**Background**
A small team enters fighting contests for walking robots. It needs a new machine: a small servo-driven biped humanoid that walks, strikes and kicks on a ring, and gets up again when it is knocked down. Its moves are taught beforehand from a PC.

**Goals**
- Walk, turn, stand on one foot, lift a knee and kick. A kick or blow takes less than 1 s.
- Fall from standing without damage and get up unaided.
- Fight a two-minute round on one charge. The battery is changed without tools.
- Take commands from a PC over a serial line.
- Be ready for a head that turns 90 degrees to each side, and for an on-board computer that needs 3.3 V at 0.5 A. Both come later.
- Stop all drives with one action of one hand.
- Let any drive be replaced at the ringside with hand tools.

**Constraints**
- Contest class: under 3 kg, ready to fight.
- Height standing straight: at most 480 mm, for the transport case.
- Supply: 6 V, to suit the team's chargers.
- Use: indoors, dry, on a smooth level ring, often falling on it.
- Volume: one robot a year.
- Cost: at most 2,500 euros for materials, bought parts and outside work. The team's own hours are free.
- Maker: a hobby workshop with a lathe, a 3D printer, a small CNC mill, a press and soldering gear. Local firms offer casting, sheet metal work, welding, laser and water-jet cutting, moulding, powder printing, plating and circuit boards. Catalogue parts come by post.

# The design

### What one foot has to carry

Standing on one foot is the hard case. At the 3 kg limit I allow 0.8 kg for each leg and 1.4 kg for the rest. With a level trunk and hips 41 mm from the middle, the stance hip must hold 9.81 × (0.8 × 0.082 + 1.4 × 0.041) = 1.2 N m in roll.

A 57 g hobby servo stalls at 2.0 N m. I count on a third of that, 0.7 N m, as a steady load. So the trunk must lean about 25 degrees over the stance leg before the other foot lifts.

Two more load cases: a hard landing on one foot at three times the weight, 90 N, and a knock on an arm at twice the weight, 60 N.

### Twenty-four axes, each on its own servo

| Drive | For | Against |
|---|---|---|
| Hobby servo, direct | geared, with position control inside; cheap | 0.7 N m steady |
| Hobby servo with 2:1 belt | 1.4 N m | 180 degrees of travel become 90, but a folding knee needs 130 |
| Gearmotor, encoder, own driver | free choice of torque | 24 sets of electronics to buy and build |

Direct servos win on travel and cost. Each leg gets seven axes: hip yaw, roll and pitch, knee, ankle pitch and roll, and a toe. The toe lets the lightly loaded foot slide in with its heel raised while the weight moves across. Each arm has four, and waist and head one each. That makes 24, which fills one 24-channel controller.

Eighteen servos are the 57 g size. The six beyond the shoulder pitch weigh 27 g, so the servos total 1.19 kg.

| Axis | Needs, N m | Steady / stall, N m |
|---|---|---|
| Hip roll, knee | about 0.65 when leaning (estimate) | 0.7 / 2.0 |
| Hip roll and pitch, ankle | up to 0.8 for a moment in a weight shift (estimate) | 0.7 / 2.0 |
| Toe | a quarter of the weight at the tip: 7.4 N × 0.04 m = 0.3 | 0.7 / 2.0 |
| Shoulder pitch | 0.16 kg × 9.81 × 0.07 m = 0.11 | 0.7 / 2.0 |
| Shoulder roll | less than that | 0.17 / 0.5 |
| Arm twist, elbow | the forearm alone | 0.17 / 0.5 |
| Hip yaw, waist, head | mainly turning, little weight to lift | 0.7 / 2.0 |

### Flat plates that screw into each other's edges

A servo suits a box of two plates: one takes its lugs, the other the bottom of its case. I compare a thigh plate, 80 mm between axes and 30 wide:

| Plate | Mass before holes | Result |
|---|---|---|
| Acetal, 6 mm | 18.6 cm³ × 1.41 = 26 g | takes M2 and M3 threads in its edge |
| Aluminium, 3 mm | 9.3 cm³ × 2.7 = 25 g | an M3 thread is as wide as the edge, so every corner needs a bracket |
| Powder-printed nylon, 6 mm | about 19 g | lighter, but dozens of plates paid for by the piece |

Acetal on our own mill costs sheet and free hours, so the cost limit settles it.

Acetal creeps under screws. In the legs and waist two 2 mm dowels therefore carry the torque from horn to plate: 2.0 / 0.017 = 118 N each at stall. Over 4 mm of plate that is 118 / (2 × 4) = 15 MPa.

### Joints held on both sides

A leg hung on the horn alone would put 30 N × 26 mm = 0.8 N m of tilting on the servo's output just by standing. Hip roll and pitch, knee, both ankle axes and the toe therefore have a steel pin opposite the horn, in a 4 × 8 × 3 flanged ball bearing. In a hard landing most pins take half the force, 45 N. The one at the front of the hip stands nearer the leg's line than its horn does and takes 90 × 52.5 / 73 = 65 N, which bends it to 65 × 4.1 / 12 = 22 MPa. Shoulder roll and elbow have a steel stud in an acetal bush.

Hip yaw, waist, head, shoulder pitch and arm twist run on the servo's own bearings. Hip yaw is the weakest of these, as it carries the leg's whole landing load. Nothing shows yet that its servo takes those 90 N: the maker must be asked for the limit, or a slide ring fitted in the 4.5 mm between pelvis and yoke.

### Short legs and feet that pass

Two servos lie tail to tail in the shin. Each takes 31 mm of case and 7 of lug beyond its axis, so 76 mm is the least and I take 80. The thigh gets 80 as well. The height limit would allow longer legs, but with 0.7 N m at the knee and about 2.5 kg above it, the mass centre may pass only 28 mm from the knee. Short links make that easier.

The heel is 68 × 64 mm and the toe 84 × 51. Each toe's sole is centred about 7 mm outward of its leg, so parallel feet pass 12.5 mm apart.

### A chest that takes a fall

The chest is 94 wide and 74 high: floor, top and back frame 6 thick, lattice sides 3. A fall sideways lands on a shoulder. From 3 kg dropping 0.2 m comes 5.9 J, or 590 N if it stops within 10 mm. A 4 mm rubber pad fills the gap between each shoulder servo and the head servo, so that the thin side doesn't take the push alone. I estimate that the sides yield at about 650 N. To stay below that, the fall needs at least 5.9 / 650 = 0.009 m, or 9 mm, to stop in, and the pad is only 4 mm thick. So before release each shoulder needs a soft bumper on its outside, clear of the arm's swing and proved in drop tests; it isn't drawn yet, and its mass comes off what is left for the later head and computer. The arm sweeps through the gap of its fork as it rises, so where the bumper sits, how it is held and how thick it must be have still to be worked out.

The battery lies in a pocket on the back. A guard below it reaches 38 mm behind the frame, while the battery stands out 14.

### Materials and processes for one robot

| Pieces | Material | Process, and what it asks |
|---|---|---|
| Pelvis, torso, hip, leg and foot plates, retainers | acetal, 2 to 8 mm | milled; inside corners of at least 1.7 mm for a 3 mm cutter (the plug keyways are finer), edges drilled and tapped in jigs |
| Elbow blocks | white acetal | milled |
| Shoulder and twist blocks | aluminium 6061-T6 | milled; short threads hold here |
| Arm fork plates | aluminium 6061-T6, 2 mm | laser-cut, pivot hole reamed, tumbled |
| Arm servo back plates | aluminium 5052-H32, 1.2 mm | laser-cut and bent; this alloy takes the tight bends |
| Pivot pins; arm studs | stainless 303; 304 | turned; the studs are riveted in |
| Arm bushes | acetal | turned |
| Shoulder pads | nitrile rubber, 4 mm | laser-cut |
| Carrier board | FR4 | circuit board, soldered here |

Servos, horns, bearings, dowels, screws, controller, connectors, the carrier board's other parts and battery are bought.

### Power and leads

Five NiMH cells give 6 V without a regulator for the servos. All servos stalled would ask 18 × 2.5 + 6 × 1 = 51 A. With an estimated 0.08 ohm in the pack, the rail falls to 6 − 30 × 0.08 = 3.6 V at 30 A, so not all can pull their peak at once. A separate 3.3 V converter keeps the controller alive. A shorted servo lead could draw 30 A or more through a 3 A pin, so each lead has its own resettable fuse of 2.6 A. A small slide switch can't carry 30 A either, so the one in front only gates a transistor. All these are soldered on top of the carrier board, with a 30 A main fuse. The switch's knob ends 0.5 mm behind the chest's front edges, so a flat floor doesn't reach it.

The leads hang in loops outside the joints, are tied at the thighs and the back guard, and end in one row of keyed plugs. The back frame's window has a keyway for each, so a plug turned over or a row off can't reach the pins.

### Closing each fork with its last plate

No block is forced into a gap of its own width. Servos go on their window plates, and the pocket plate with its pin closes each block. Thigh plates join hip and shin, horn side first. The leg comes to its yoke from behind, and the front cheek closes it. The torso is built up from the waist: floor, boards, right side, top, back, left side. Arms and plugs come last.

For a repair the same screws open the block, and the pins stay in their plates. A spare shoulder servo needs its pad glued on beforehand, and a spare twist servo its lugs cut off. Cable ties on the lead are cut and renewed.

### Check against the brief

| Target | Verdict |
|---|---|
| Under 3 kg | met on paper: budget 2.4 kg, the pieces add up to about 2.6; to be weighed |
| 480 mm tall | met: 418 to the top of the neck screw |
| Walk, turn, stand on one foot, lift a knee | to be tested; about 0.65 of 0.7 N m is used, and 0.8 for a moment; if servos overheat, hips, knees or ankles need stronger ones |
| Kick or blow in under 1 s | to be tested; 130 degrees of knee take 0.35 s without load, 180 of shoulder 0.48. Kick and blow are taught as one 0.5 s stroke, but with the knee lift it is 1.1 s, so the lift must get faster |
| Fall undamaged | not met yet: a hard floor can exceed 650 N; to be tested with the bumpers and shoulder clutches on. For falls forward and back, the leads that stand out past chest and guard have to be covered or rerouted |
| Get up unaided | to be tested; hips reach 110 degrees forward and shoulders 120 |
| Two-minute round | to be tested; 1.5 Ah lasts 3 min even at 30 A |
| Battery change without tools | met: two releasable straps and a plug |
| Serial commands | met: socket on the right side |
| Head, 90 degrees each way | not shown: neck servo and horn are fitted, but 180 degrees of travel leave nothing for centring on teeth 14.4 degrees apart; the servo's real travel must be measured, and the head needs slotted screw holes |
| 3.3 V, 0.5 A | met on paper: the converter gives 1 A, less 0.15 for the controller; only a spent pack with all servos stalled lets it dip to 3.2 V |
| One-hand stop | met: pull the battery plug or slide the front switch; without brakes the robot then folds up |
| Drives replaced with hand tools | met, with spares prepared as above; for the three servos in the pelvis, the boards and the chest come off first, and for a hip yaw servo its leg too |
| 6 V | met: 5 × 1.2 V |
| 2,500 euros | not costed; hobby servos, sheet acetal and our own milling serve it, but the parts list must be priced before ordering |

Weak spots still open:
- There is no balance sensor, so a push isn't corrected; the team has yet to decide on a gyro.
- The sliding foot needs a smooth floor, with friction of about 0.25. The ring's is to be measured; if it is higher, the toes need slicker pads.
- The torque margin allows only about 0.2 kg for the shoulder bumpers and clutches, the later head and the computer together, so each needs its share fixed before it is chosen.
- The arm servos give way at 0.5 / 0.139 = 3.6 N across the arm's end. A 60 N knock there puts 60 × 0.139 = 8.3 N m on the shoulder's roll or pitch servo and can strip its gears; both need a slipping clutch, not drawn yet.

design.py (build123d, millimetres) builds the pieces and their assembly, and ends with product, the parts list, where each made piece names the folder of its shop programs. Its other words: bodies: what moves as one, the first standing still; joins: how the copies of a body hold; joints: a tree, each at 0 in the pose drawn; cables: drawn only; order: each copy with the way it comes from, and how far; show: about six seconds of the product at work; yearly: how many are made in a year; spec: the ratings, loads, sizes and flows of such a product; drives: what moves each axis; tools: tool points with their payload; balances: it walks, flies, swims or balances. Part 1 of 3:

FILE: design.py
"""A contest biped: 24 hobby servos in a frame of milled acetal, with aluminium arms.

Most plates are drawn in the frame of the servo that they belong to: z is the output axis, z = 0 the
top of the mounting lugs, and the case runs along +x. The links are laid out standing straight, from
the middle of the pelvis' underside, and each joint then turns its link into the pose.
"""

import math
from collections import defaultdict, namedtuple

from build123d import *


X, Y, Z = Vector(1, 0, 0), Vector(0, 1, 0), Vector(0, 0, 1)

# ---- Stock, holes and fits
PLATE, THIN = 6, 3  # acetal sheet, and the same thinned
LEAD_IN = 0.3
POCKET_R, WINDOW_R = 1.7, 4  # inside corners: the smallest for the 3 mm cutter, and a large window's
SEAT_PLAY = 0.2  # all round a servo case
CLEAR = {2: 2.2, 2.5: 2.7, 3: 3.2}
PITCH = {2: 0.4, 2.5: 0.45, 3: 0.5}
TAP_DRILL = {2: 1.6, 2.5: 2.05, 3: 2.5}
COUNTERBORE = {2: 4.4, 3: 6.2}
SUNK, SUNK_THIN = 2, 1.6  # depth of a counterbore, and of a shallow one
DOWEL_D, DOWEL_L, DOWEL_SEAT, DOWEL_HOLE = 2, 6, 1.97, 2.05  # ISO 2338: pressed into a reamed seat, free in the mating hole
TIE_W, TIE_T, TIE_PLAY = 2.5, 1, 0.3  # cable ties, and the room that one leaves round leads

# ---- Servos. nose: from the output axis to the near end; depth: from the lugs' top to the bottom
Servo = namedtuple("Servo", "name length width nose depth lug_t lug_reach hole_pitch hole_across screw inset rated stall speed amps")
# rated is a third of the stall torque, an estimate; so are the mini servo's figures
STANDARD = Servo("Servo", 41, 20, 10, 30, 2.5, 7, 48, 10, 3, 2.5, 0.7, 2.0, 375, 2.5)
MINI = Servo("Arm servo", 35, 15, 8, 24, 2, 6, 41, 8.4, 2.5, 2.2, 0.17, 0.5, 600, 1)
LUGLESS = MINI._replace(name="Twist servo", lug_reach=0)
CASE_R = 1.5
DECK, LABEL_STEP, COLLAR = 5, 7, 8  # the three levels of the gear cover
STEP_END, GEAR_BOSS = 6, (3, 4, 2.5, 1)  # the label's step ends short of the tail; a mini servo's tapered boss beyond it: length, half widths, height
SEAM_UPPER, SEAM_LOWER = 6, 7  # below the lugs' top, above the bottom
CORNER_NOTCH = 1.4  # for the heads of the case screws
COVER_THREAD = 9  # these pass clear through bottom cover and body, and bite only in the gear cover
LEAD_UP, GROMMET = 4, 1.5  # the lead leaves the near end, above the bottom
SPLINE_TEETH, SPLINE_TIP, SPLINE_ROOT, SPLINE_PLAY = 25, 5.9, 5.4, 0.01  # 25-tooth servo spline with an M3 screw; a horn is a snug push fit
SPLINE_END, SHAFT_END = 12.5, 13

# ---- Bought disc horn, on the outside of the plate that it drives
HORN_D, HORN_T, HORN_FACE, HORN_CIRCLE = 22, 2, 16.5, 17
HUB_D, HUB_FOOT, HORN_SCREW_SEAT = 9, 9, 15
HORN_UNDER = HORN_FACE - HORN_T
DRIVEN = HORN_UNDER - PLATE  # the inner face of a driven plate

# ---- Pivot opposite a horn: pin, MF84ZZ flanged ball bearing, retainer
SPAN = STANDARD.depth - 1  # between the two plates of a block: the case sits 1 deep in the second
BASE_OUT = -SPAN - PLATE  # that plate's outer face
IDLER = BASE_OUT - 1  # the inner face of the plate that carries the bearing
BEARING_BORE, BEARING_D, BEARING_W, BEARING_RING = 4, 8, 3, 5.2
FLANGE_D, FLANGE_T, BALL_D, BALL_CIRCLE = 9.2, 0.6, 1.2, 5.9
BEARING_SEAT = IDLER - 4  # the floor of the round recess
BEARING_IN = BEARING_SEAT + BEARING_W - FLANGE_T
RETAINER_D, RETAINER_T, RETAINER_HOLE, RETAINER_SQUARE = 17.6, 2, 7.6, 9
PIN_D, PIN_PRESS, PIN_PLAY, PIN_THREAD = 5, 0.06, 0.01, 5.5
PIN_HEAD_D, PIN_HEAD_T, PIN_HEAD_SEAT = 7, 0.9, -SPAN - 2
PIN_END, PIN_CHAMFER = BEARING_IN - BEARING_W + 0.2, 0.2  # it ends just inside the inner ring

# ---- Pelvis
PELVIS_W, PELVIS_FRONT, PELVIS_BACK, HIP_X = 114, -19, 39, 41
YAW_GAP = HORN_FACE - 2 * PLATE  # the yaw horns lie flush in their plates

# ---- Torso
TORSO_W, TORSO_D, TORSO_H, TORSO_Y = 94, 56, 74, -5
SHOULDER_DROP = 18.5  # from the torso's top to the shoulder axis
TORSO_SCREWS = (-16, 0, 16)
LATTICE_WINDOW, LATTICE_COLUMNS, LATTICE_FIRST, LATTICE_PITCH, LATTICE_ROWS = (17, 6), (-10.5, 10.5), 10, 9.5, 4
TORSO_DOWEL = 8
EDGE_SCREWS = (8, 32.5, 69.5)  # the sides run on over the back frame's edges, and are screwed to them at these heights
PAD_L = 30  # the rubber between a shoulder servo and the head servo, clear of the case screws
BACK_SCREW_X, TIE_X, TIE_SLOT = 20, 28, (6, 3.6)
LEAD_WINDOW, LEAD_WINDOW_Z = (42, 32), 47.5  # for the chest servos' leads
PLUG_WINDOW, KEYWAY_W, KEYWAY_DROP = (65, 8), 1.5, 0.6  # one plug high, with a keyway under each column
BATTERY, BATTERY_Z, BATTERY_POCKET, BATTERY_SUNK = (86, 17, 29), 51, (83, 31), 3  # five 2/3 A cells side by side
GUARD_Z, GUARD_D, GUARD_BAY, GUARD_WINDOW, GUARD_BAR, GUARD_SCREW_X = 13, 38, (68, 10), (44, 12), 12, 28
INLET, INLET_PINS, INLET_PLUG, INLET_NOSE = (9.9, 5, 9), 5, 11, 5.5  # XT30U-M socket, XT30U-F plug with its sleeve
INLET_CUP, INLET_NOTCH, INLET_TIE_Y = (3, 4), (4.2, 8.4), 5.5  # the socket's solder cups lie in a notch of the back frame, and it is tied to the guard
BUNDLE_X = 15  # twelve leads are tied to the guard on each side
VOLTS, PEAK_AMPS = 6, 30

# ---- Boards, from the torso's middle
BOARD_T, PIN_PITCH, CHANNELS, SQUARE_PIN, PIN_TAIL, CONTACT_GRIP = 1.6, 2.54, 24, 0.64, 3, 0.04
MODULE, MODULE_Y, CARRIER = (79, 38), -8, (85, 55)
SPACER_D, SPACER_LOW, SPACER_HIGH, SPACER_X, SPACER_YS = 6, 10, 11.1, 36, (-23, 7)
POST_Y = 22  # the carrier's rear posts, beside the servo header
STRIP_Y, SOCKET_H = -18, 8.5
HEADER_Y, HEADER_FACE, HEADER_PIN, PLUG_L = 17, 26.5, 6, 14  # signal row, plug stop
PLUG_KEY = (0.8, 1.2)  # the rib of a J-type servo plug, beside its signal pin
FEED_X, FEED_Y, FEED_DRILL = 35.6, -14.4, 1.9  # the two holes in which the inlet's wires are soldered
LOGIC_X, LOGIC_Y, LOGIC = 38, -24, (7.5, 6, 5.5)  # a two-pole plug under each front corner, flush with the edge
SWITCH, SWITCH_Y, SWITCH_KNOB = (9, 4.5, 4.5), -22.25, (3, 2.5)  # on top, in the middle of the front edge; the knob's width and height
LEAD_FUSE_YS = 7, 12.5  # neighbouring leads' fuses stand in two rows

# ---- Legs
YOKE_W, YOKE_DROP, CHEEK_T, CHEEK_SCREW_X = 36, 40, 5, 14.5
CHEEK_R, REAR_CHEEK_R, REAR_CHEEK_STRAIGHT = 10.5, 13, 22
CUTTER_STEP, CUTTER_MARK = 2.4, (1.5, 0.15)  # the cutter's rings on a thinned cheek or toe, cut as shallow grooves
PITCH_Y, PITCH_DROP = -6, 20  # the hip's pitch axis, from its yaw and roll axes
SERVO_GAP = 0.5
SIDE_HALF, SIDE_END, SIDE_R = 13, 8.5, 6  # a block's plate: half its width, beyond the case, corners
HIP_REAR, HIP_R, NOSE_H, NOSE_SCREWS, NOSE_RAMP = 19.5, 4, 21, (-7, 7), 8
SHELF_SCREW, SHELF_NOTCH = 4.5, 7
THIGH, THIGH_R, SHIN = 80, 15, 80
ANKLE_DROP, ANKLE_CHEEK_T, ANKLE_SCREWS, ANKLE_EAR, ANKLE_END, ANKLE_BEVEL = 32, 8, (11, 18), 7, 40, 5
END_HOLE, END_HOLES = (1.6, 3), (-3, 3)
SOLE_T, TOE_INWARD, TOE_OUTWARD, SOLE_BAR, SOLE_DROP = 4, 39, 45, 5.5, 27
TOE_AHEAD, TOE_UP, TOE_SOLE, TOE_SCREWS = 54, 17, (-11, 40), (-4, 27)
HEEL, HEEL_HALF, HEEL_SCREW_X, UPRIGHT_R, TOE_ARM_SCREWS = (-30, 34), 34, 6, 14, (-6.5, 6.5)
TOE_SHIFT = 5  # each toe stands outward of its leg, so that parallel feet pass 12 apart

# ---- Arms
ARM_W, ARM_T, ARM_SPAN, ARM_REACH, ARM_SCREW_Y = 24, 2, 40, 22, 9
SHOULDER_SCREW, ELBOW_SCREW = 6, 8  # lengths of the forks' M3 screws, in aluminium and in acetal
SHOULDER_BLOCK = 9.5  # its inner face on the pitch servo
BACK_T, BACK_R, TAB_L, TAB_HOLE = 1.2, 1.2, 9.5, 5.5
TAB_ROOT, TAB_LIP, TAB_TIP = 14, 3.5, 3.5  # a tab is blunt, and a low lip leads a knock to the case screws
TWIST_BLOCK = (7, 17)  # its room along the servo, and across between the tabs
TWIST_PLAY, TAB_HOLE_D = 0.3, 2.4  # off its width and length, for the bends and the moulded case
ELBOW_LIP, ELBOW_POCKET = 7, 1
STUD_D, STUD_L, STUD_HEAD, STUD_COLLAR, STUD_COLLAR_T = 4, 6.5, 5, 7, 0.8
BUSH_D, BUSH_FLANGE_D, BUSH_PLAY, BUSH_PRESS, BUSH_FLOAT = 6, 8, 0.15, 0.06, 0.4

# ---- Pose, degrees from standing straight: left, right
POSE = {
    "hip yaw": (-1, 1), "hip roll": (9.5, 14.5), "hip pitch": (-3, 5), "knee": (35, 29),
    "ankle pitch": (-32, -28), "ankle roll": (-9.5, -14.6), "toe": (0, 6),
    "shoulder pitch": (18, 18), "shoulder roll": (22, 21), "arm twist": (12, 2), "elbow": (35, 34),
}
RANGE = {  # the controller's limits, within the servos' 180 degrees; hips and shoulders reach far forward, to get up after a fall
    "head": (-90, 90), "waist": (-60, 60), "hip yaw": (-30, 30), "hip roll": (-10, 45), "hip pitch": (-110, 30),
    "knee": (0, 130), "ankle pitch": (-60, 90), "ankle roll": (-25, 25), "toe": (0, 45),
    "shoulder pitch": (-120, 60), "shoulder roll": (0, 150), "arm twist": (-90, 90), "elbow": (0, 120),
}
WIRE_D, POWER_D, LANE = 1.3, 2.6, 4.6  # 22 AWG servo wire, 16 AWG battery wire, and the pitch of flat leads down a leg


def middle(servo):
    return servo.length / 2 - servo.nose


def tail(servo):
    return servo.length - servo.nose


def grid(x, dx, dy):
    return [(x + i * dx / 2, j * dy / 2) for i in (-1, 1) for j in (-1, 1)]


def lug_holes(servo):
    return grid(middle(servo), servo.hole_pitch, servo.hole_across)


def case_holes(servo):
    return grid(middle(servo), servo.length - 2 * servo.inset, servo.width - 2 * servo.inset)


def row(count):
    return [(k - (count - 1) / 2) * PIN_PITCH for k in range(count)]


def level(points, z):
    return [(x, y, z) for x, y in points]


# ---- Sizes that follow from those above
AXIS = [(0, 0)]
HORN_TAPS = grid(0, HORN_CIRCLE / math.sqrt(2), HORN_CIRCLE / math.sqrt(2))
HORN_PLAIN = [(k * HORN_CIRCLE / 2, 0) for k in (-1, 1)] + [(0, k * HORN_CIRCLE / 2) for k in (-1, 1)]
HORN_PAIR = HORN_PLAIN[:2]  # for two dowels, or the twist block's screws
RETAINER_HOLES = grid(0, RETAINER_SQUARE, RETAINER_SQUARE)
TORSO_IN = TORSO_W / 2 - THIN
TORSO_Z = SPAN + 2 * PLATE + YAW_GAP
SHOULDER_Y, SHOULDER_Z = TORSO_Y + middle(STANDARD), TORSO_Z + TORSO_H - SHOULDER_DROP
SIDE_HOLES = [(x, y) for x in TORSO_SCREWS for y in (PLATE / 2, TORSO_H - PLATE / 2)]
EDGE_HOLES = [((TORSO_D + PLATE) / 2, y) for y in EDGE_SCREWS]
PAD_T = TORSO_IN - STANDARD.depth - STANDARD.width / 2
SIDE_DOWELS = [(TORSO_DOWEL, y) for y in (PLATE / 2, TORSO_H - PLATE / 2)]
BACK_HOLES = [(x, y) for x in (-BACK_SCREW_X, BACK_SCREW_X) for y in (PLATE / 2, TORSO_H - PLATE / 2)]
SPACERS = [(x, y) for y in SPACER_YS for x in (-SPACER_X, SPACER_X)]
POSTS = [(-SPACER_X, POST_Y), (SPACER_X, POST_Y)]
CARRIER_HOLES = SPACERS[2:] + POSTS
CARRIER_Z = PLATE + SPACER_LOW + BOARD_T + SPACER_HIGH  # its underside, over the torso's
PLUG_Z = CARRIER_Z - 1.5 * PIN_PITCH
KEYWAYS = [(x, PLUG_Z - PLUG_WINDOW[1] / 2 - KEYWAY_DROP) for x in row(CHANNELS)]
TIE_SLOTS = [(x, BATTERY_Z + k * (BATTERY[2] + TIE_T) / 2) for x in (-TIE_X, TIE_X) for k in (-1, 1)]
GUARD_HOLES = [(x, GUARD_Z + PLATE / 2) for x in (-GUARD_SCREW_X, GUARD_SCREW_X)]
BUNDLE_Y = GUARD_D - GUARD_BAY[1] - GUARD_BAR / 2
INLET_X, INLET_Z = TORSO_IN - INLET[1] / 2, GUARD_Z + PLATE + INLET[0] / 2  # it stands on edge, flush with the guard's left side
TIES = {  # the loop of each, inside: across what it lies on, and through it
    "Battery tie": (BATTERY[2], PLATE - BATTERY_SUNK + BATTERY[1]),
    "Bundle tie": (CHANNELS / 2 * WIRE_D + 2 * TIE_PLAY, PLATE + 3 * WIRE_D + 2 * TIE_PLAY),
    "Inlet tie": (INLET[1], PLATE + INLET[0]),
    "Side tie": (2 * POWER_D + TIE_PLAY, THIN + POWER_D + TIE_PLAY),
    "Thigh tie": (2 * THIGH_R, PLATE + WIRE_D + TIE_PLAY),
}
STRIP_PINS = [row(CHANNELS)[0] - PIN_PITCH, *row(CHANNELS)]  # ground, then the signals
CHIPS = {  # soldered on the carrier's upper face: the size of each, then its places
    "Lead fuse": ((3.2, 4.5, 1.2), [(x, LEAD_FUSE_YS[k % 2]) for k, x in enumerate(row(CHANNELS))]),
    "Main fuse": ((10, 3.1, 3.1), [(24, -9)]),
    "Drive transistor": ((5, 6, 1), [(12, -9)]),
    "Logic converter": ((12, 10, 4), [(-22, -9)]),
}
NOSE = STANDARD.width / 2 + SERVO_GAP + PLATE  # the hip block's front face, from its pitch axis
NOSE_HOLES = [(PITCH_DROP + x, NOSE - PLATE / 2) for x in NOSE_SCREWS]
NOSE_DOWEL = PITCH_DROP, NOSE - PLATE / 2
SHELF_LEVELS = [middle(STANDARD) + k * STANDARD.hole_pitch / 2 for k in (-1, 1)]
SHELF_HOLES = [(PITCH_DROP - x, -STANDARD.width / 2 - SERVO_GAP - SHELF_SCREW) for x in SHELF_LEVELS]
ROLL_Y = PITCH_Y + STANDARD.width / 2 + SERVO_GAP + STANDARD.depth  # the roll servo's lugs
PIVOT_Y = PITCH_Y - NOSE - BASE_OUT  # the same level for the pivot in front
YOKE_FRONT, YOKE_BACK = PIVOT_Y + IDLER, ROLL_Y + HORN_UNDER - CHEEK_T
CHEEK_HOLES = [(PLATE / 2 - YOKE_DROP, k * CHEEK_SCREW_X) for k in (-1, 1)]
CHEEK_DOWEL = [(PLATE / 2 - YOKE_DROP, 0)]
CHEEK_FACE = (-YOKE_DROP, -YOKE_W / 2, CHEEK_R + 2 * CUTTER_STEP, YOKE_W / 2)  # the patch that the cutter thins
ROLL_Z = -YAW_GAP - YOKE_DROP
HIP_Z = ROLL_Z - PITCH_DROP
KNEE_Z = HIP_Z - THIGH
ANKLE_Z = KNEE_Z - SHIN
FOOT_Z = ANKLE_Z - ANKLE_DROP
SOLE_Z = FOOT_Z - SOLE_DROP  # the soles' upper face
CHEEK_OUT, CHEEK_IN = SPAN / 2 + DRIVEN, SPAN / 2 + IDLER  # the ankle cheeks' inner faces, from the leg's middle
ANKLE_HOLES = [(x, ANKLE_DROP - y) for x in (CHEEK_OUT + ANKLE_CHEEK_T / 2, CHEEK_IN - PLATE / 2) for y in ANKLE_SCREWS]
UPRIGHT_HALF = (DRIVEN - IDLER) / 2
TOE_X = TOE_SHIFT + UPRIGHT_HALF - DRIVEN  # the toe servo's lugs, from the leg's middle
TOE_ARM = TOE_AHEAD - SPAN / 2 - DRIVEN
TOE_ARM_HOLES = [(PLATE / 2 - TOE_ARM, y) for y in TOE_ARM_SCREWS]
TOE_ARM_DOWEL = [(PLATE / 2 - TOE_ARM, 0)]
TOE_FACE = (TOE_SOLE[0], -TOE_INWARD, TOE_SOLE[1], TOE_OUTWARD)
TOE_HOLES = [(x, k * (SPAN + PLATE) / 2) for x in TOE_SCREWS for k in (-1, 1)]
HEEL_HOLES = [(k * HEEL_SCREW_X, -SPAN / 2 - z) for k in (-1, 1) for z in (DRIVEN + PLATE / 2, IDLER - PLATE / 2)]
ARM_FRONT = HORN_UNDER - ARM_T  # the inner faces of an arm's fork, on its servo
ARM_REAR = ARM_FRONT - ARM_SPAN
ARM_HOLES = [(-ARM_REACH, k * ARM_SCREW_Y) for k in (-1, 1)]
ARM_X = TORSO_IN + SHOULDER_BLOCK + PLATE / 2 + ARM_REACH
TWIST_FROM = tail(MINI) + SERVO_GAP
TWIST_TO = TWIST_FROM + TWIST_BLOCK[0]
TWIST_Z = -(MINI.depth + MINI.lug_t) / 2  # the twist axis, on the roll servo
BACK_END, BUSH_TOP, BUSH_END = -MINI.nose - 1, -MINI.depth - BACK_T - STUD_COLLAR_T - BUSH_FLOAT, -MINI.depth - STUD_L
TAB_SLOPE = TWIST_FROM - 2  # where a tab rises from its lip
TAB_AT = (TWIST_FROM + TWIST_TO) / 2, TAB_HOLE - MINI.depth
ELBOW_TOP = ELBOW_POCKET - MINI.depth
ELBOW_BOTTOM = ELBOW_TOP - ELBOW_LIP - PLATE


# ---- Features that the plates share. Each works on the part being built.


def slab(corners, z0, z1, radii=None):
    """A plate with straight edges; radii gives each corner's radius."""
    with BuildSketch(Plane.XY.offset(z0)) as outline:
        Polygon(*corners, align=None)
        for corner, r in zip(corners, radii or ()):
            if r:
                fillet(outline.vertices().sort_by_distance(corner)[0], r)
    extrude(outline.sketch, amount=z1 - z0, dir=Z)


def oblong(x0, x1, y0, y1, z0, z1, r=0):
    slab([(x0, y0), (x1, y0), (x1, y1), (x0, y1)], z0, z1, [r] * 4)


def lug(stations, r, z0, z1, shift=0):
    """A plate that ends round on the axis; stations gives its half width along -x, from the far end, and shift moves them along y."""
    sides = []
    for s in (1, -1):
        *_, (x, y) = edge = [(x, s * half + shift) for x, half in stations]
        turn = math.atan2(y, x) - s * math.acos(r / math.hypot(x, y))
        sides.append([*edge, (r * math.cos(turn), r * math.sin(turn))])
    with BuildSketch(Plane.XY.offset(z0)) as outline:
        with BuildLine():
            Polyline(*sides[0][::-1], *sides[1])
            ThreePointArc(sides[1][-1], (r, 0), sides[0][-1])
        make_face()
    extrude(outline.sketch, amount=z1 - z0, dir=Z)


def bore(points, d, z0, z1, on=Plane.XY, lead=0):
    """Round holes from their mouth at z0 to z1."""
    way = on.z_dir * math.copysign(1, z1 - z0)
    with BuildSketch(on.offset(z0)) as holes:
        with Locations(*points):
            Circle(d / 2)
    extrude(holes.sketch, amount=abs(z1 - z0), dir=way, mode=Mode.SUBTRACT)
    if lead:
        with Locations(*[Plane(on.from_local_coords((x, y, z0)), z_dir=way) for x, y in points]):
            Cone(d / 2 + lead, d / 2, lead, align=(Align.CENTER, Align.CENTER, Align.MIN), mode=Mode.SUBTRACT)


def recess(points, w, h, r, z0, z1, on=Plane.XY, lead=0):
    """Windows or pockets with round corners, from their mouth at z0 to z1."""
    way = math.copysign(1, z1 - z0)
    mouth = Plane(on.offset(z0).origin, on.x_dir, on.z_dir * way)
    for grow, depth, taper in [(0, abs(z1 - z0), 0)] + [(lead, lead, 45)] * bool(lead):
        with BuildSketch(mouth) as shape:
            with Locations(*[(x, y * way) for x, y in points]):
                RectangleRounded(w + 2 * grow, h + 2 * grow, r + grow)
        extrude(shape.sketch, amount=depth, taper=taper, mode=Mode.SUBTRACT)


def tapped(points, way, d, grip, drilled=None):
    """Blind threads in the face that looks along way, for screws that go in by grip; drilled: a greater depth for the tap drill."""
    thread = grip + 2 * PITCH[d]
    with Locations(*[Plane(p, z_dir=way) for p in points]):
        Hole(d / 2, thread)
        Hole(TAP_DRILL[d] / 2, drilled or thread + 2 * PITCH[d])


def dowel_hole(point, way):
    """In the edge that looks along way, for the dowel that locates the plate screwed to it."""
    with Locations(Plane(point, z_dir=way)):
        Hole(DOWEL_HOLE / 2, DOWEL_L / 2 + 0.5)


def sunk(points, d, z0, z1, on=Plane.XY, depth=SUNK):
    """Holes for screws whose heads lie below the face at z0."""
    bore(points, CLEAR[d], z0, z1, on)
    bore(points, COUNTERBORE[d], z0, z0 + math.copysign(depth, z1 - z0), on)


def case_seat(servo, z0, z1, on):
    recess([(middle(servo), 0)], servo.length + 2 * SEAT_PLAY, servo.width + 2 * SEAT_PLAY, CASE_R + SEAT_PLAY, z0, z1, on, LEAD_IN)


def servo_window(on=Plane.XY, thick=PLATE):
    """The gear cover passes through, and the lugs are screwed on from behind, into threads right through the plate."""
    case_seat(STANDARD, 0, thick, on)
    bore(lug_holes(STANDARD), STANDARD.screw, 0, thick, on)


def servo_pocket(on=Plane.XY):
    """The bottom of the case sits in it. Four M2x35 take the place of the servo's own M2x30, and bite 8 into the gear cover."""
    case_seat(STANDARD, -SPAN, -STANDARD.depth, on)
    sunk(case_holes(STANDARD), 2, BASE_OUT, -STANDARD.depth, on)


def pin_seat(on=Plane.XY, face=-STANDARD.depth):
    bore(AXIS, PIN_HEAD_D + 0.2, face, PIN_HEAD_SEAT, on)
    bore(AXIS, PIN_D, PIN_HEAD_SEAT, BASE_OUT, on, LEAD_IN)


def horn_seat(z0, z1=HORN_UNDER, on=Plane.XY, pinned=True):
    """The hub is the pilot, and four screws from behind hold the horn, which is let in where the plate reaches past its underside.
    Acetal creeps under the screws, so there two dowels carry the torque: 120 N each at stall."""
    if z1 > HORN_UNDER:
        bore(AXIS, HORN_D + 0.2, z1, HORN_UNDER, on)
    bore(AXIS, HUB_D + 0.1, HORN_UNDER, z0, on, LEAD_IN)
    bore(HORN_TAPS, CLEAR[2], HORN_UNDER, z0, on)
    if HORN_UNDER - z0 > ARM_T:
        bore(HORN_TAPS, COUNTERBORE[2], z0, z0 + HORN_T, on)
    if pinned:
        bore(HORN_PAIR, DOWEL_SEAT, HORN_UNDER, z0, on)


def bearing_seat(thick=PLATE, on=Plane.XY):
    bore(AXIS, RETAINER_D + 0.2, IDLER - thick, BEARING_SEAT, on)
    bore(AXIS, BEARING_D, BEARING_SEAT, IDLER, on, LEAD_IN)
    bore(RETAINER_HOLES, 2, BEARING_SEAT, IDLER, on)


def turned(profile):
    """A round part from its half section, as (radius, z)."""
    with BuildSketch(Plane.XZ) as half:
        Polygon(*profile, align=None)
    revolve(half.sketch, Axis.Z)


def spline_outline(play=0):
    radii = (SPLINE_TIP + play) / 2, (SPLINE_ROOT + play) / 2
    return [(radii[k % 2] * math.cos(k * math.pi / SPLINE_TEETH), radii[k % 2] * math.sin(k * math.pi / SPLINE_TEETH)) for k in range(2 * SPLINE_TEETH)]


def cutter_rings(x0, y0, x1, y1):
    """The cutter's rounds over a thinned patch, from the outside in."""
    count = int((min(x1 - x0, y1 - y0) - CUTTER_MARK[0]) / 2 / CUTTER_STEP)
    return [(x0 + by, y0 + by, x1 - by, y1 - by) for by in (k * CUTTER_STEP for k in range(1, count + 1))]


def cutter_marks(patch, face, way):
    width, depth = CUTTER_MARK
    with BuildSketch(Plane.XY.offset(face)) as marks:
        for x0, y0, x1, y1 in cutter_rings(*patch):
            with Locations(((x0 + x1) / 2, (y0 + y1) / 2)):
                RectangleRounded(x1 - x0 + width, y1 - y0 + width, width / 2)
                Rectangle(x1 - x0 - width, y1 - y0 - width, mode=Mode.SUBTRACT)
    extrude(marks.sketch, amount=depth, dir=Z * way, mode=Mode.SUBTRACT)


def other_hand(part, about=Plane.XZ):
    with BuildPart() as mirrored:
        add(mirror(part, about, mode=Mode.PRIVATE))
    return mirrored.part


SECOND_SERVO = Plane((SHIN, 0, 0), -X, Z)  # the ankle servo, in the shin
SECOND_JOINT = Plane((THIGH, 0, 0), X, Z)  # the knee, on the thigh


def under(y):
    """A pelvis servo that stands the other way up."""
    return Plane((0, y, -SPAN), X, -Z)


# ---- Pelvis and torso


def make_pelvis_top():
    with BuildPart() as part:
        oblong(PELVIS_FRONT, PELVIS_BACK, -PELVIS_W / 2, PELVIS_W / 2, 0, PLATE)
        servo_window()
        for y in (-HIP_X, HIP_X):
            servo_pocket(under(y))
    return part.part


def make_pelvis_bottom():
    with BuildPart() as part:
        oblong(PELVIS_FRONT, PELVIS_BACK, -PELVIS_W / 2, PELVIS_W / 2, BASE_OUT, -SPAN)
        servo_pocket()
        for y in (-HIP_X, HIP_X):
            servo_window(under(y))
    return part.part


def torso_deck():
    """Top and floor: x across, y to the back, with threads for the sides and the back frame."""
    oblong(-TORSO_IN, TORSO_IN, -TORSO_D / 2, TORSO_D / 2, 0, PLATE)
    for s in (-1, 1):
        tapped([(s * TORSO_IN, y, PLATE / 2) for y in TORSO_SCREWS], X * s, 2, 4.6)
        dowel_hole((s * TORSO_IN, TORSO_DOWEL, PLATE / 2), X * s)
    tapped([(s * BACK_SCREW_X, TORSO_D / 2, PLATE / 2) for s in (-1, 1)], Y, 3, 6)


def make_torso_floor():
    with BuildPart() as part:
        torso_deck()
        horn_seat(HORN_FACE - PLATE, HORN_FACE, Plane((0, -TORSO_Y, PLATE - HORN_FACE), Y, Z))
        sunk(SPACERS + POSTS, 3, 0, PLATE, depth=SUNK_THIN)
    return part.part


def make_torso_top():
    with BuildPart() as part:
        torso_deck()
        servo_window(Plane((0, middle(STANDARD), 0), -Y, Z))
    return part.part


def make_torso_side():
    """The left one, x to the back. The post behind the servo lies on the back frame's edge from top to bottom."""
    with BuildPart() as part:
        oblong(-TORSO_D / 2, TORSO_D / 2 + PLATE, 0, TORSO_H, 0, THIN)
        # The lug threads have only the 3 mm wall: they strip at 670 N, and a knock on the arm pulls with 60 N.
        # A sideways fall pushes along the shoulder's axis: held on three edges and backed by the pad, the posts see 10 MPa for each 100 N, and yield at 650 N.
        servo_window(Plane((-middle(STANDARD), TORSO_H - SHOULDER_DROP, 0), X, Z), THIN)
        recess([(x, LATTICE_FIRST + k * LATTICE_PITCH) for x in LATTICE_COLUMNS for k in range(LATTICE_ROWS)], *LATTICE_WINDOW, POCKET_R, THIN, 0)
        sunk(SIDE_HOLES + EDGE_HOLES, 2, THIN, 0, depth=SUNK_THIN)
        bore(SIDE_DOWELS, DOWEL_SEAT, THIN, 0)
    return part.part


def make_right_torso_side():
    return other_hand(make_torso_side(), Plane.YZ)


def make_shoulder_pad():
    """Glued under a shoulder servo. In a sideways fall it backs that servo on the head servo, and spares the side's front post"""
    with BuildPart() as part:
        oblong(-PAD_L / 2, PAD_L / 2, -STANDARD.width / 2, STANDARD.width / 2, 0, PAD_T, 1)
    return part.part


def make_back_frame():
    """Stands between the lattice sides and braces them, x to the right. The battery lies in its pocket, and the plug window shrouds the servo header:
    a plug that is turned over or a row off stops on the frame before it meets a pin"""
    with BuildPart() as part:
        oblong(-TORSO_IN, TORSO_IN, 0, TORSO_H, 0, PLATE)
        recess([(-TORSO_IN, INLET_Z)], 2 * INLET_NOTCH[0], INLET_NOTCH[1], POCKET_R, PLATE, 0)
        recess([(0, BATTERY_Z)], *BATTERY_POCKET, POCKET_R, PLATE, PLATE - BATTERY_SUNK)
        recess([(0, LEAD_WINDOW_Z)], *LEAD_WINDOW, WINDOW_R, PLATE, 0)
        recess(TIE_SLOTS, *TIE_SLOT, POCKET_R, PLATE, 0)
        recess([(0, PLUG_Z)], *PLUG_WINDOW, POCKET_R, PLATE, 0, lead=LEAD_IN)
        with BuildSketch():
            with Locations(*[(x, y + KEYWAY_W / 2) for x, y in KEYWAYS]):
                SlotCenterToCenter(KEYWAY_W, KEYWAY_W, rotation=90)
        extrude(amount=PLATE, mode=Mode.SUBTRACT)
        bore(BACK_HOLES + GUARD_HOLES, CLEAR[3], PLATE, 0)
        for s in (-1, 1):
            tapped([(s * TORSO_IN, y, PLATE / 2) for y in EDGE_SCREWS], X * s, 2, 4.6)
    return part.part


def make_back_guard():
    """A shelf under the plugs, y to the back. The leads and the battery's inlet are tied to it, and its ears meet the floor before battery and plugs do"""
    half, bay, edge = TORSO_IN, GUARD_BAY[0] / 2, GUARD_D - GUARD_BAY[1]
    side = [(half, 0), (half, GUARD_D), (bay, GUARD_D), (bay, edge)]
    with BuildPart() as part:
        slab(side + [(-x, y) for x, y in side[::-1]], 0, PLATE, [0, 4, 3, 2, 2, 3, 4, 0])
        recess([(0, edge - GUARD_BAR - GUARD_WINDOW[1] / 2)], *GUARD_WINDOW, WINDOW_R, PLATE, 0)
        slots = [(s * BUNDLE_X + k * (TIES["Bundle tie"][0] + TIE_SLOT[1]) / 2, BUNDLE_Y) for s in (-1, 1) for k in (-1, 1)]
        recess([*slots, (INLET_X - (INLET[1] + TIE_SLOT[1]) / 2, INLET_TIE_Y)], *TIE_SLOT[::-1], POCKET_R, PLATE, 0)
        tapped([(x, 0, PLATE / 2) for x, _ in GUARD_HOLES], -Y, 3, 6)
    return part.part


# ---- Hip


def make_yoke_top():
    z = HORN_FACE - PLATE / 2
    with BuildPart() as part:
        oblong(YOKE_FRONT, YOKE_BACK, -YOKE_W / 2, YOKE_W / 2, HORN_FACE - PLATE, HORN_FACE)
        horn_seat(HORN_FACE - PLATE, HORN_FACE)
        for x, way in ((YOKE_FRONT, -X), (YOKE_BACK, X)):
            tapped([(x, y, z) for _, y in CHEEK_HOLES], way, 3, 12 - CHEEK_T)
        dowel_hole((YOKE_BACK, 0, z), X)
    return part.part


def make_front_cheek():
    with BuildPart() as part:
        lug([(-YOKE_DROP, YOKE_W / 2), (PLATE - YOKE_DROP, YOKE_W / 2)], CHEEK_R, IDLER - CHEEK_T, IDLER)
        cutter_marks(CHEEK_FACE, IDLER - CHEEK_T, 1)
        bearing_seat(CHEEK_T)
        bore(CHEEK_HOLES, CLEAR[3], IDLER - CHEEK_T, IDLER)
    return part.part


def make_rear_cheek():
    face = HORN_UNDER - CHEEK_T
    with BuildPart() as part:
        lug([(-YOKE_DROP, YOKE_W / 2), (REAR_CHEEK_STRAIGHT - YOKE_DROP, YOKE_W / 2)], REAR_CHEEK_R, face, HORN_UNDER)
        cutter_marks(CHEEK_FACE, face, 1)
        horn_seat(face)
        bore(CHEEK_HOLES, CLEAR[3], face, HORN_UNDER)
        bore(CHEEK_DOWEL, DOWEL_SEAT, face, HORN_UNDER)
    return part.part


def hip_side(outside, inside):
    """x is up, y forward; the nose holds the front plate."""
    low, high = -STANDARD.nose - SIDE_END - SERVO_GAP, tail(STANDARD) + SIDE_END + SERVO_GAP
    nose = PITCH_DROP - NOSE_H / 2, PITCH_DROP + NOSE_H / 2
    corners = [(low, -HIP_REAR), (high, -HIP_REAR), (high, SIDE_HALF - HIP_R), (nose[1], NOSE), (nose[0], NOSE), (nose[0] - NOSE_RAMP, SIDE_HALF), (low, SIDE_HALF)]
    slab(corners, min(outside, inside), max(outside, inside), [HIP_R, HIP_R, HIP_R, 0, 0, SIDE_R, HIP_R])
    sunk(NOSE_HOLES, 2, outside, inside)
    sunk(SHELF_HOLES, 3, outside, inside)
    bore([NOSE_DOWEL], DOWEL_SEAT, outside, inside)


def make_left_hip_outer():
    with BuildPart() as part:
        hip_side(PLATE, 0)
        servo_window()
    return part.part


def make_left_hip_inner():
    with BuildPart() as part:
        hip_side(BASE_OUT, -SPAN)
        servo_pocket()
        pin_seat()
    return part.part


def make_right_hip_outer():
    return other_hand(make_left_hip_outer())


def make_right_hip_inner():
    return other_hand(make_left_hip_inner())


def make_hip_front():
    with BuildPart() as part:
        oblong(-NOSE_H / 2, NOSE_H / 2, -SPAN / 2, SPAN / 2, BASE_OUT, -SPAN)
        pin_seat(face=-SPAN)
        for s in (-1, 1):
            tapped([(x, s * SPAN / 2, BASE_OUT + PLATE / 2) for x in NOSE_SCREWS], Y * s, 2, 4)
            dowel_hole((0, s * SPAN / 2, BASE_OUT + PLATE / 2), Y * s)
    return part.part


def make_hip_shelf():
    """One above and one below the roll servo, whose lugs are screwed to their ends"""
    length, wide, half, notch = STANDARD.depth - STANDARD.lug_t, 2 * SHELF_SCREW, STANDARD.width / 2, SHELF_NOTCH / 2
    side = [(notch, SHELF_NOTCH), (notch, 0), (SPAN / 2, 0), (SPAN / 2, wide), (half, length)]
    with BuildPart() as part:
        slab(side + [(-x, y) for x, y in side[::-1]], -PLATE / 2, PLATE / 2, [2] + [0] * 8 + [2])
        for s in (-1, 1):
            tapped([(s * SPAN / 2, SHELF_SCREW, 0)], X * s, 3, 6)
        tapped([(s * STANDARD.hole_across / 2, length, 0) for s in (-1, 1)], Y, 3, 7.5)
    return part.part


# ---- Thigh and shin


def thigh_blank(z):
    with BuildSketch(Plane.XY.offset(z)) as outline:
        with Locations((THIGH / 2, 0)):
            SlotCenterToCenter(THIGH, 2 * THIGH_R)
    extrude(outline.sketch, amount=PLATE)


def make_thigh_outer():
    with BuildPart() as part:
        thigh_blank(DRIVEN)
        for joint in (Plane.XY, SECOND_JOINT):
            horn_seat(DRIVEN, on=joint)
    return part.part


def make_thigh_inner():
    with BuildPart() as part:
        thigh_blank(IDLER - PLATE)
        for joint in (Plane.XY, SECOND_JOINT):
            bearing_seat(on=joint)
    return part.part


def shin_blank(z):
    end = STANDARD.nose + SIDE_END
    oblong(-end, SHIN + end, -SIDE_HALF, SIDE_HALF, z, z + PLATE, SIDE_R)


def make_shin_outer():
    with BuildPart() as part:
        shin_blank(0)
        for servo in (Plane.XY, SECOND_SERVO):
            servo_window(servo)
    return part.part


def make_shin_inner():
    with BuildPart() as part:
        shin_blank(BASE_OUT)
        for servo in (Plane.XY, SECOND_SERVO):
            servo_pocket(servo)
            pin_seat(servo)
    return part.part


# ---- Ankle, heel and toe


def ankle_cheek(z, thick):
    """x is up; it ends just above the roll servo."""
    lug([(STANDARD.width / 2 + SERVO_GAP - ANKLE_DROP, SPAN / 2)], SPAN / 2, z, z + thick)
    for s in (-1, 1):
        tapped([(-x, s * SPAN / 2, z + thick / 2) for x in ANKLE_SCREWS], Y * s, 3, 6)


def make_ankle_outer():
    with BuildPart() as part:
        ankle_cheek(DRIVEN, ANKLE_CHEEK_T)
        horn_seat(DRIVEN, DRIVEN + ANKLE_CHEEK_T)
    return part.part


def make_ankle_inner():
    with BuildPart() as part:
        ankle_cheek(IDLER - PLATE, PLATE)
        bearing_seat()
    return part.part


def ankle_cross(z):
    """x is outward, y up; an ear on each side lies on a cheek."""
    inner, ear, top, bevel = CHEEK_IN - PLATE, ANKLE_DROP - ANKLE_EAR, SIDE_HALF, ANKLE_BEVEL
    outer = CHEEK_OUT + ANKLE_CHEEK_T
    corners = [(inner + bevel, -top), (ANKLE_END - bevel, -top), (ANKLE_END, bevel - top), (ANKLE_END, top - bevel), (outer, top + bevel), (outer, ear),
               (CHEEK_OUT, ear), (CHEEK_OUT, top), (CHEEK_IN, top), (CHEEK_IN, ear), (inner, ear), (inner, bevel - top)]
    slab(corners, z, z + PLATE, [0, 0, 0, 0, 4, 0, 0, 2, 2])
    bore(ANKLE_HOLES, CLEAR[3], z, z + PLATE)
    with Locations(*[Plane((ANKLE_END, y, z + PLATE / 2), z_dir=X) for y in END_HOLES]):
        Hole(END_HOLE[0] / 2, END_HOLE[1])


def make_left_ankle_front():
    with BuildPart() as part:
        ankle_cross(0)
        servo_window()
    return part.part


def make_left_ankle_rear():
    with BuildPart() as part:
        ankle_cross(BASE_OUT)
        servo_pocket()
        pin_seat()
    return part.part


def make_right_ankle_front():
    return other_hand(make_left_ankle_front())


def make_right_ankle_rear():
    return other_hand(make_left_ankle_rear())


def upright_foot(z):
    tapped([(-SOLE_DROP, k * HEEL_SCREW_X, z + PLATE / 2) for k in (-1, 1)], -X, 3, 6)


def make_left_front_upright():
    """On the ankle's roll horn, x up and y inward; it carries the heel and both toe arms"""
    toe, z = TOE_UP - SOLE_DROP, DRIVEN + PLATE / 2
    with BuildPart() as part:
        lug([(-SOLE_DROP, UPRIGHT_HALF), (toe + SIDE_HALF - 2, UPRIGHT_HALF)], UPRIGHT_R, DRIVEN, HORN_UNDER, -TOE_SHIFT)
        horn_seat(DRIVEN)
        upright_foot(DRIVEN)
        for s in (-1, 1):
            tapped([(toe + x, s * UPRIGHT_HALF - TOE_SHIFT, z) for x in TOE_ARM_SCREWS], Y * s, 3, 6)
        dowel_hole((toe, -UPRIGHT_HALF - TOE_SHIFT, z), -Y)
    return part.part


def make_right_front_upright():
    return other_hand(make_left_front_upright())


def make_rear_upright():
    """On the ankle's roll pivot"""
    with BuildPart() as part:
        lug([(-SOLE_DROP, UPRIGHT_R)], CHEEK_R + 1, IDLER - PLATE, IDLER)
        bearing_seat()
        upright_foot(IDLER - PLATE)
    return part.part


def make_toe_arm_outer():
    with BuildPart() as part:
        lug([(-TOE_ARM, SIDE_HALF - 2)], SIDE_HALF, DRIVEN, HORN_UNDER)
        horn_seat(DRIVEN)
        bore(TOE_ARM_HOLES, CLEAR[3], DRIVEN, HORN_UNDER)
        bore(TOE_ARM_DOWEL, DOWEL_SEAT, DRIVEN, HORN_UNDER)
    return part.part


def make_toe_arm_inner():
    with BuildPart() as part:
        lug([(-TOE_ARM, SIDE_HALF - 2)], SIDE_HALF, IDLER - PLATE, IDLER)
        bearing_seat()
        bore(TOE_ARM_HOLES, CLEAR[3], IDLER - PLATE, IDLER)
    return part.part


def lattice(x0, x1, end, inward, outward):
    """A sole, x along the foot: two windows on each side and one between the inner bars."""
    oblong(x0, x1, -inward, outward, -SOLE_T, 0)
    mid, length, inner = (x0 + x1) / 2, (x1 - x0 - 3 * SOLE_BAR) / 2, SPAN / 2 + PLATE + 1
    for s, outer in ((-1, inward - SOLE_BAR), (1, outward - SOLE_BAR)):
        recess([(mid + k * (length + SOLE_BAR) / 2, s * (inner + outer) / 2) for k in (-1, 1)], length, outer - inner, POCKET_R, 0, -SOLE_T)
    recess([(mid, 0)], x1 - x0 - 2 * end, SPAN - 2, WINDOW_R, 0, -SOLE_T)


def make_heel():
    with BuildPart() as part:
        lattice(*HEEL, 15, HEEL_HALF, HEEL_HALF)
        sunk([(y, x) for x, y in HEEL_HOLES], 3, -SOLE_T, 0)
    return part.part


def make_left_toe_lattice():
    with BuildPart() as part:
        lattice(*TOE_SOLE, 10, TOE_INWARD, TOE_OUTWARD)
        cutter_marks(TOE_FACE, 0, -1)
        sunk(TOE_HOLES, 2, -SOLE_T, 0)
    return part.part


def make_right_toe_lattice():
    return other_hand(make_left_toe_lattice())


def toe_side(z, drilled=None):
    """x is forward, y down."""
    back, front = -STANDARD.nose - SIDE_END, tail(STANDARD) + SIDE_END
    slab([(back, -SIDE_HALF), (front, -SIDE_HALF), (front, TOE_UP), (back, TOE_UP)], z, z + PLATE, [SIDE_R, SIDE_R, 0, 2 * SIDE_R])
    tapped([(x, TOE_UP, z + PLATE / 2) for x in TOE_SCREWS], Y, 2, 4, drilled)


def make_left_toe_outer():
    with BuildPart() as part:
        toe_side(0, drilled=TOE_UP)  # the tap drill runs through into the window
        servo_window()
    return part.part


def make_left_toe_inner():
    with BuildPart() as part:
        toe_side(BASE_OUT)
        servo_pocket()
        pin_seat()
    return part.part


def make_right_toe_outer():
    return other_hand(make_left_toe_outer())


def make_right_toe_inner():
    return other_hand(make_left_toe_inner())


# ---- Pivots


def make_idler_pin():
    """Knurled, and pressed through its plate from the servo's side; the screw in its end clamps the inner ring"""
    head, shank, journal, end, edge = PIN_HEAD_D / 2, (PIN_D + PIN_PRESS) / 2, (BEARING_BORE - PIN_PLAY) / 2, PIN_END, PIN_CHAMFER
    with BuildPart() as part:
        turned([(0, PIN_HEAD_SEAT + PIN_HEAD_T), (head, PIN_HEAD_SEAT + PIN_HEAD_T), (head, PIN_HEAD_SEAT), (shank, PIN_HEAD_SEAT), (shank, BEARING_IN + edge),
                (shank - edge, BEARING_IN), (journal, BEARING_IN), (journal, end + edge), (journal - edge, end), (0, end)])
        bore(AXIS, 2.5, end, end + PIN_THREAD)
        bore(AXIS, TAP_DRILL[2.5], end, PIN_HEAD_SEAT + PIN_HEAD_T)
    return part.part


def make_retainer():
    with BuildPart() as part:
        with Locations((0, 0, BEARING_SEAT - RETAINER_T / 2)):
            Cylinder(RETAINER_D / 2, RETAINER_T)
        bore(AXIS, FLANGE_D + 0.1, BEARING_SEAT, BEARING_SEAT - FLANGE_T)
        bore(AXIS, RETAINER_HOLE, BEARING_SEAT, BEARING_SEAT - RETAINER_T)
        bore(RETAINER_HOLES, CLEAR[2], BEARING_SEAT, BEARING_SEAT - RETAINER_T)
    return part.part


# ---- Arm


def fork_ends(x0, x1, z, screw):
    """The threads for an arm's front and rear plate, in the ends of a block."""
    for x, way in ((x0, -X), (x1, X)):
        tapped([(x, y, z) for _, y in ARM_HOLES], way, 3, screw - ARM_T)


def make_shoulder_block():
    with BuildPart() as part:
        oblong(-ARM_SPAN / 2, ARM_SPAN / 2, -ARM_W / 2, ARM_W / 2, SHOULDER_BLOCK, SHOULDER_BLOCK + PLATE)
        horn_seat(SHOULDER_BLOCK, SHOULDER_BLOCK + PLATE, pinned=False)
        fork_ends(-ARM_SPAN / 2, ARM_SPAN / 2, SHOULDER_BLOCK + PLATE / 2, SHOULDER_SCREW)
    return part.part


def make_elbow_block():
    """The twist servo stands in its top; its lips cover the ends of the fork plates."""
    x0, x1 = middle(MINI) - ARM_SPAN / 2, middle(MINI) + ARM_SPAN / 2
    with BuildPart() as part:
        oblong(x0 - ARM_T, x1 + ARM_T, -ARM_W / 2, ARM_W / 2, ELBOW_TOP - ELBOW_LIP, ELBOW_TOP)
        oblong(x0, x1, -ARM_W / 2, ARM_W / 2, ELBOW_BOTTOM, ELBOW_TOP - ELBOW_LIP)
        case_seat(MINI, ELBOW_TOP, -MINI.depth, Plane.XY)
        bore(case_holes(MINI), CLEAR[2], -MINI.depth, ELBOW_BOTTOM)
        fork_ends(x0, x1, ELBOW_BOTTOM + PLATE / 2, ELBOW_SCREW)
    return part.part


def arm_plate(z):
    lug([(-ARM_REACH - PLATE / 2, ARM_W / 2)], HORN_D / 2, z, z + ARM_T)
    bore(ARM_HOLES, CLEAR[3], z, z + ARM_T)


def make_arm_front():
    with BuildPart() as part:
        arm_plate(ARM_FRONT)
        horn_seat(ARM_FRONT, pinned=False)
    return part.part


def make_arm_rear():
    with BuildPart() as part:
        arm_plate(ARM_REAR - ARM_T)
        bore(AXIS, BUSH_D, ARM_REAR, ARM_REAR - ARM_T, lead=LEAD_IN)
    return part.part


def stud_below_plate():
    """The half section of an arm's stud, from the back plate's underside to its tip."""
    under, tip, collar, journal = -MINI.depth - BACK_T, -MINI.depth - STUD_L, STUD_COLLAR / 2, (STUD_D - BUSH_PLAY) / 2
    return [(STUD_D / 2, under), (collar, under), (collar, under - STUD_COLLAR_T), (journal, under - STUD_COLLAR_T), (journal, tip + LEAD_IN), (journal - LEAD_IN, tip), (0, tip)]


def make_arm_stud():
    """Its collar lies on the back plate, and its end is riveted flush into the countersink"""
    top = -MINI.depth
    with BuildPart() as part:
        turned([(0, top), (STUD_HEAD / 2, top), (STUD_D / 2, top - (STUD_HEAD - STUD_D) / 2), *stud_below_plate()])
    return part.part


def make_arm_bush():
    hole, seat, flange, top, end = STUD_D / 2, (BUSH_D + BUSH_PRESS) / 2, BUSH_FLANGE_D / 2, BUSH_TOP, BUSH_END
    with BuildPart() as part:
        turned([(hole + LEAD_IN, top), (flange, top), (flange, ARM_REAR), (seat, ARM_REAR), (seat, end + LEAD_IN), (seat - LEAD_IN, end), (hole, end), (hole, top - LEAD_IN)])
    return part.part

def make_servo_back():
    """Under an arm servo's case screws, with the rear pivot and two tabs for the block of the next joint."""
    top, half, root = -MINI.depth, TWIST_BLOCK[1] / 2, TWIST_TO - TAB_ROOT
    with BuildPart() as part:
        oblong(BACK_END, TWIST_TO, BACK_R - half, half - BACK_R, top - BACK_T, top)
        with BuildSketch(Plane.YZ.offset(root)):
            with Locations((0, top + TAB_L)):
                RectangleRounded(2 * (half + BACK_T), 2 * (TAB_L + BACK_T), BACK_R + BACK_T)
                RectangleRounded(2 * half, 2 * TAB_L, BACK_R, mode=Mode.SUBTRACT)
                Rectangle(4 * half, 4 * TAB_L, align=(Align.CENTER, Align.MIN), mode=Mode.SUBTRACT)
        extrude(amount=TAB_ROOT)
        with BuildSketch(Plane.XZ):
            Polygon((root, top + TAB_LIP), (TAB_SLOPE, top + TAB_LIP), (TWIST_TO - TAB_TIP, top + TAB_L), (root, top + TAB_L), align=None)
            with Locations(TAB_AT):
                Circle(TAB_HOLE_D / 2)
        extrude(amount=2 * half, both=True, mode=Mode.SUBTRACT)
        bore(case_holes(MINI), CLEAR[2], top, top - BACK_T)
        bore(AXIS, STUD_D, top, top - BACK_T, lead=(STUD_HEAD - STUD_D) / 2)
    return part.part


def make_twist_block():
    """Behind the roll servo's lower lug, on the twist horn; z is the twist axis, x runs to the back, where round corners lead the tabs on."""
    half, side, top = (MINI.depth - MINI.lug_t) / 2, (TWIST_BLOCK[1] - TWIST_PLAY) / 2, HORN_FACE + TWIST_BLOCK[0]
    with BuildPart() as part:
        slab([(-half, -side), (half - TWIST_PLAY, -side), (half - TWIST_PLAY, side), (-half, side)], HORN_FACE, top, [0, 2, 2, 0])
        bore(AXIS, COUNTERBORE[3], HORN_FACE, top)
        bore(HORN_PAIR, 2, HORN_FACE, top)
        tapped([(-half, y, HORN_FACE + TWIST_TO - x) for x, y in lug_holes(MINI)[2:]], -X, 2.5, 4)
        for s in (-1, 1):
            tapped([(half - TAB_HOLE, s * side, HORN_FACE + TWIST_BLOCK[0] / 2)], Y * s, 2, 3)
    return part.part


# ---- Carrier board


def board_holes():
    """The carrier's lead holes, for the connectors, the front switch and the inlet's two wires."""
    return {
        "strip": [(x, STRIP_Y) for x in STRIP_PINS],
        "header": [(x, HEADER_Y + k * PIN_PITCH) for x in row(CHANNELS) for k in range(3)],
        "logic": [(x - LOGIC_X, LOGIC_Y) for x in row(2)],
        "outlet": [(x + LOGIC_X, LOGIC_Y) for x in row(2)],
        "feed": [(FEED_X + k * INLET_PINS / 2, FEED_Y) for k in (-1, 1)],
        "switch": [(x, SWITCH_Y) for x in row(3)],
    }


def make_carrier():
    holes = board_holes()
    with BuildPart() as part:
        oblong(-CARRIER[0] / 2, CARRIER[0] / 2, -CARRIER[1] / 2, CARRIER[1] / 2, 0, BOARD_T)
        bore(CARRIER_HOLES, CLEAR[3], 0, BOARD_T)
        bore(holes["strip"] + holes["header"] + holes["logic"] + holes["outlet"] + holes["switch"], 1, 0, BOARD_T)
        bore(holes["feed"], FEED_DRILL, 0, BOARD_T)
    return part.part


# ---- Bought parts


def make_servo_case(servo):
    mid, bottom, half = middle(servo), -servo.depth, servo.width / 2
    with BuildPart() as part:
        oblong(-servo.nose, tail(servo), -half, half, bottom, DECK, CASE_R)
        for z in (-SEAM_UPPER, bottom + SEAM_LOWER):  # gear cover, body and bottom cover
            with BuildSketch(Plane.XY.offset(z)):
                with Locations((mid, 0)):
                    Rectangle(servo.length + 1, servo.width + 1)
                    RectangleRounded(servo.length - 0.5, servo.width - 0.5, CASE_R - 0.25, mode=Mode.SUBTRACT)
            extrude(amount=0.3, mode=Mode.SUBTRACT)
        if servo.lug_reach:
            with BuildSketch(Plane.XY.offset(-servo.lug_t)):
                with Locations((mid, 0)):
                    RectangleRounded(servo.length + 2 * servo.lug_reach, servo.width - 1, CASE_R)
                with Locations(*lug_holes(servo)):
                    Circle(CLEAR[servo.screw] / 2, mode=Mode.SUBTRACT)
                with Locations(*grid(mid, servo.hole_pitch + 5, servo.hole_across)):
                    Rectangle(5, servo.screw / 2, mode=Mode.SUBTRACT)
            extrude(amount=servo.lug_t)
        oblong(0, step := tail(servo) - STEP_END, 2 - half, half - 2, DECK, LABEL_STEP, 1)
        if servo is not STANDARD:
            length, root, tip, high = GEAR_BOSS
            slab([(step, -root), (step + length, -tip), (step + length, tip), (step, root)], DECK, DECK + high)
        with Locations((0, 0, (DECK + COLLAR) / 2)):
            Cylinder(half - 1, COLLAR - DECK)
        bore(AXIS, SPLINE_TIP + 0.1, COLLAR, 0)
        oblong(-servo.nose - GROMMET, 1 - servo.nose, -2.8, 2.8, bottom + LEAD_UP - 1.5, bottom + LEAD_UP + 1.5)
        corner = 2 * (servo.inset + 2.1)
        recess(grid(mid, servo.length, servo.width), corner, corner, 2, bottom, bottom + CORNER_NOTCH)
        bore(case_holes(servo), CLEAR[2], bottom, -SEAM_UPPER)
        bore(case_holes(servo), 2, -SEAM_UPPER, COVER_THREAD - SEAM_UPPER)
    return part.part


def make_servo_output():
    with BuildPart() as part:
        turned([(0, 0), (SPLINE_TIP / 2, 0), (SPLINE_TIP / 2, COLLAR + 0.5), (SPLINE_ROOT / 2 - 0.05, COLLAR + 0.5), (SPLINE_ROOT / 2 - 0.05, SHAFT_END), (0, SHAFT_END)])
        slab(spline_outline(), COLLAR + 0.5, SPLINE_END)
        bore(AXIS, 3, SHAFT_END, SHAFT_END - 6)
    return part.part


def make_horn():
    hub, rim, mouth, seat, edge = HUB_D / 2, HORN_D / 2, (SPLINE_ROOT + SPLINE_PLAY) / 2, COUNTERBORE[3] / 2, LEAD_IN
    with BuildPart() as part:
        turned([(SPLINE_TIP / 2 + edge / 2, HUB_FOOT), (hub - edge, HUB_FOOT), (hub, HUB_FOOT + edge), (hub, HORN_UNDER), (rim, HORN_UNDER), (rim, HORN_FACE - edge),
                (rim - edge, HORN_FACE), (seat, HORN_FACE), (seat, HORN_SCREW_SEAT), (CLEAR[3] / 2, HORN_SCREW_SEAT), (CLEAR[3] / 2, SHAFT_END), (mouth, SHAFT_END),
                (mouth, HUB_FOOT + SPLINE_TIP / 2 + edge / 2 - mouth)])
        with BuildSketch(Plane.XY.offset(HUB_FOOT)):
            Polygon(*spline_outline(SPLINE_PLAY), align=None)
        extrude(amount=SPLINE_END + 0.1 - HUB_FOOT, mode=Mode.SUBTRACT)
        bore(HORN_TAPS, 2, HORN_FACE, HORN_UNDER)
        bore(HORN_PLAIN, DOWEL_HOLE, HORN_FACE, HORN_UNDER)
    return part.part


def make_dowel():
    r, edge = DOWEL_D / 2, 0.2
    with BuildPart() as part:
        turned([(0, 0), (r - edge, 0), (r, edge), (r, DOWEL_L - edge), (r - edge, DOWEL_L), (0, DOWEL_L)])
    return part.part


def ball_track(d, mode):
    with Locations((0, 0, BEARING_IN - BEARING_W / 2)):
        Torus(BALL_CIRCLE / 2, d / 2, mode=mode)


def make_bearing_outer():
    """With the shields and the row of balls."""
    face, shield, r = BEARING_IN - BEARING_W, BEARING_RING / 2 + 0.05, BEARING_D / 2
    with BuildPart() as part:
        turned([(shield, face + 0.2), (r - 0.6, face + 0.2), (r - 0.6, face), (FLANGE_D / 2, face), (FLANGE_D / 2, BEARING_SEAT), (r, BEARING_SEAT), (r, BEARING_IN),
                (r - 0.6, BEARING_IN), (r - 0.6, BEARING_IN - 0.2), (shield, BEARING_IN - 0.2)])
        ball_track(BALL_D, Mode.ADD)
    return part.part


def make_bearing_inner():
    with BuildPart() as part:
        add(make_sleeve(BEARING_RING, BEARING_BORE, BEARING_IN - BEARING_W, BEARING_IN))
        ball_track(BALL_D + 0.04, Mode.SUBTRACT)
    return part.part


def make_sleeve(outside, inside, z0, z1):
    with BuildPart() as part:
        turned([(inside / 2, z0), (outside / 2, z0), (outside / 2, z1), (inside / 2, z1)])
    return part.part
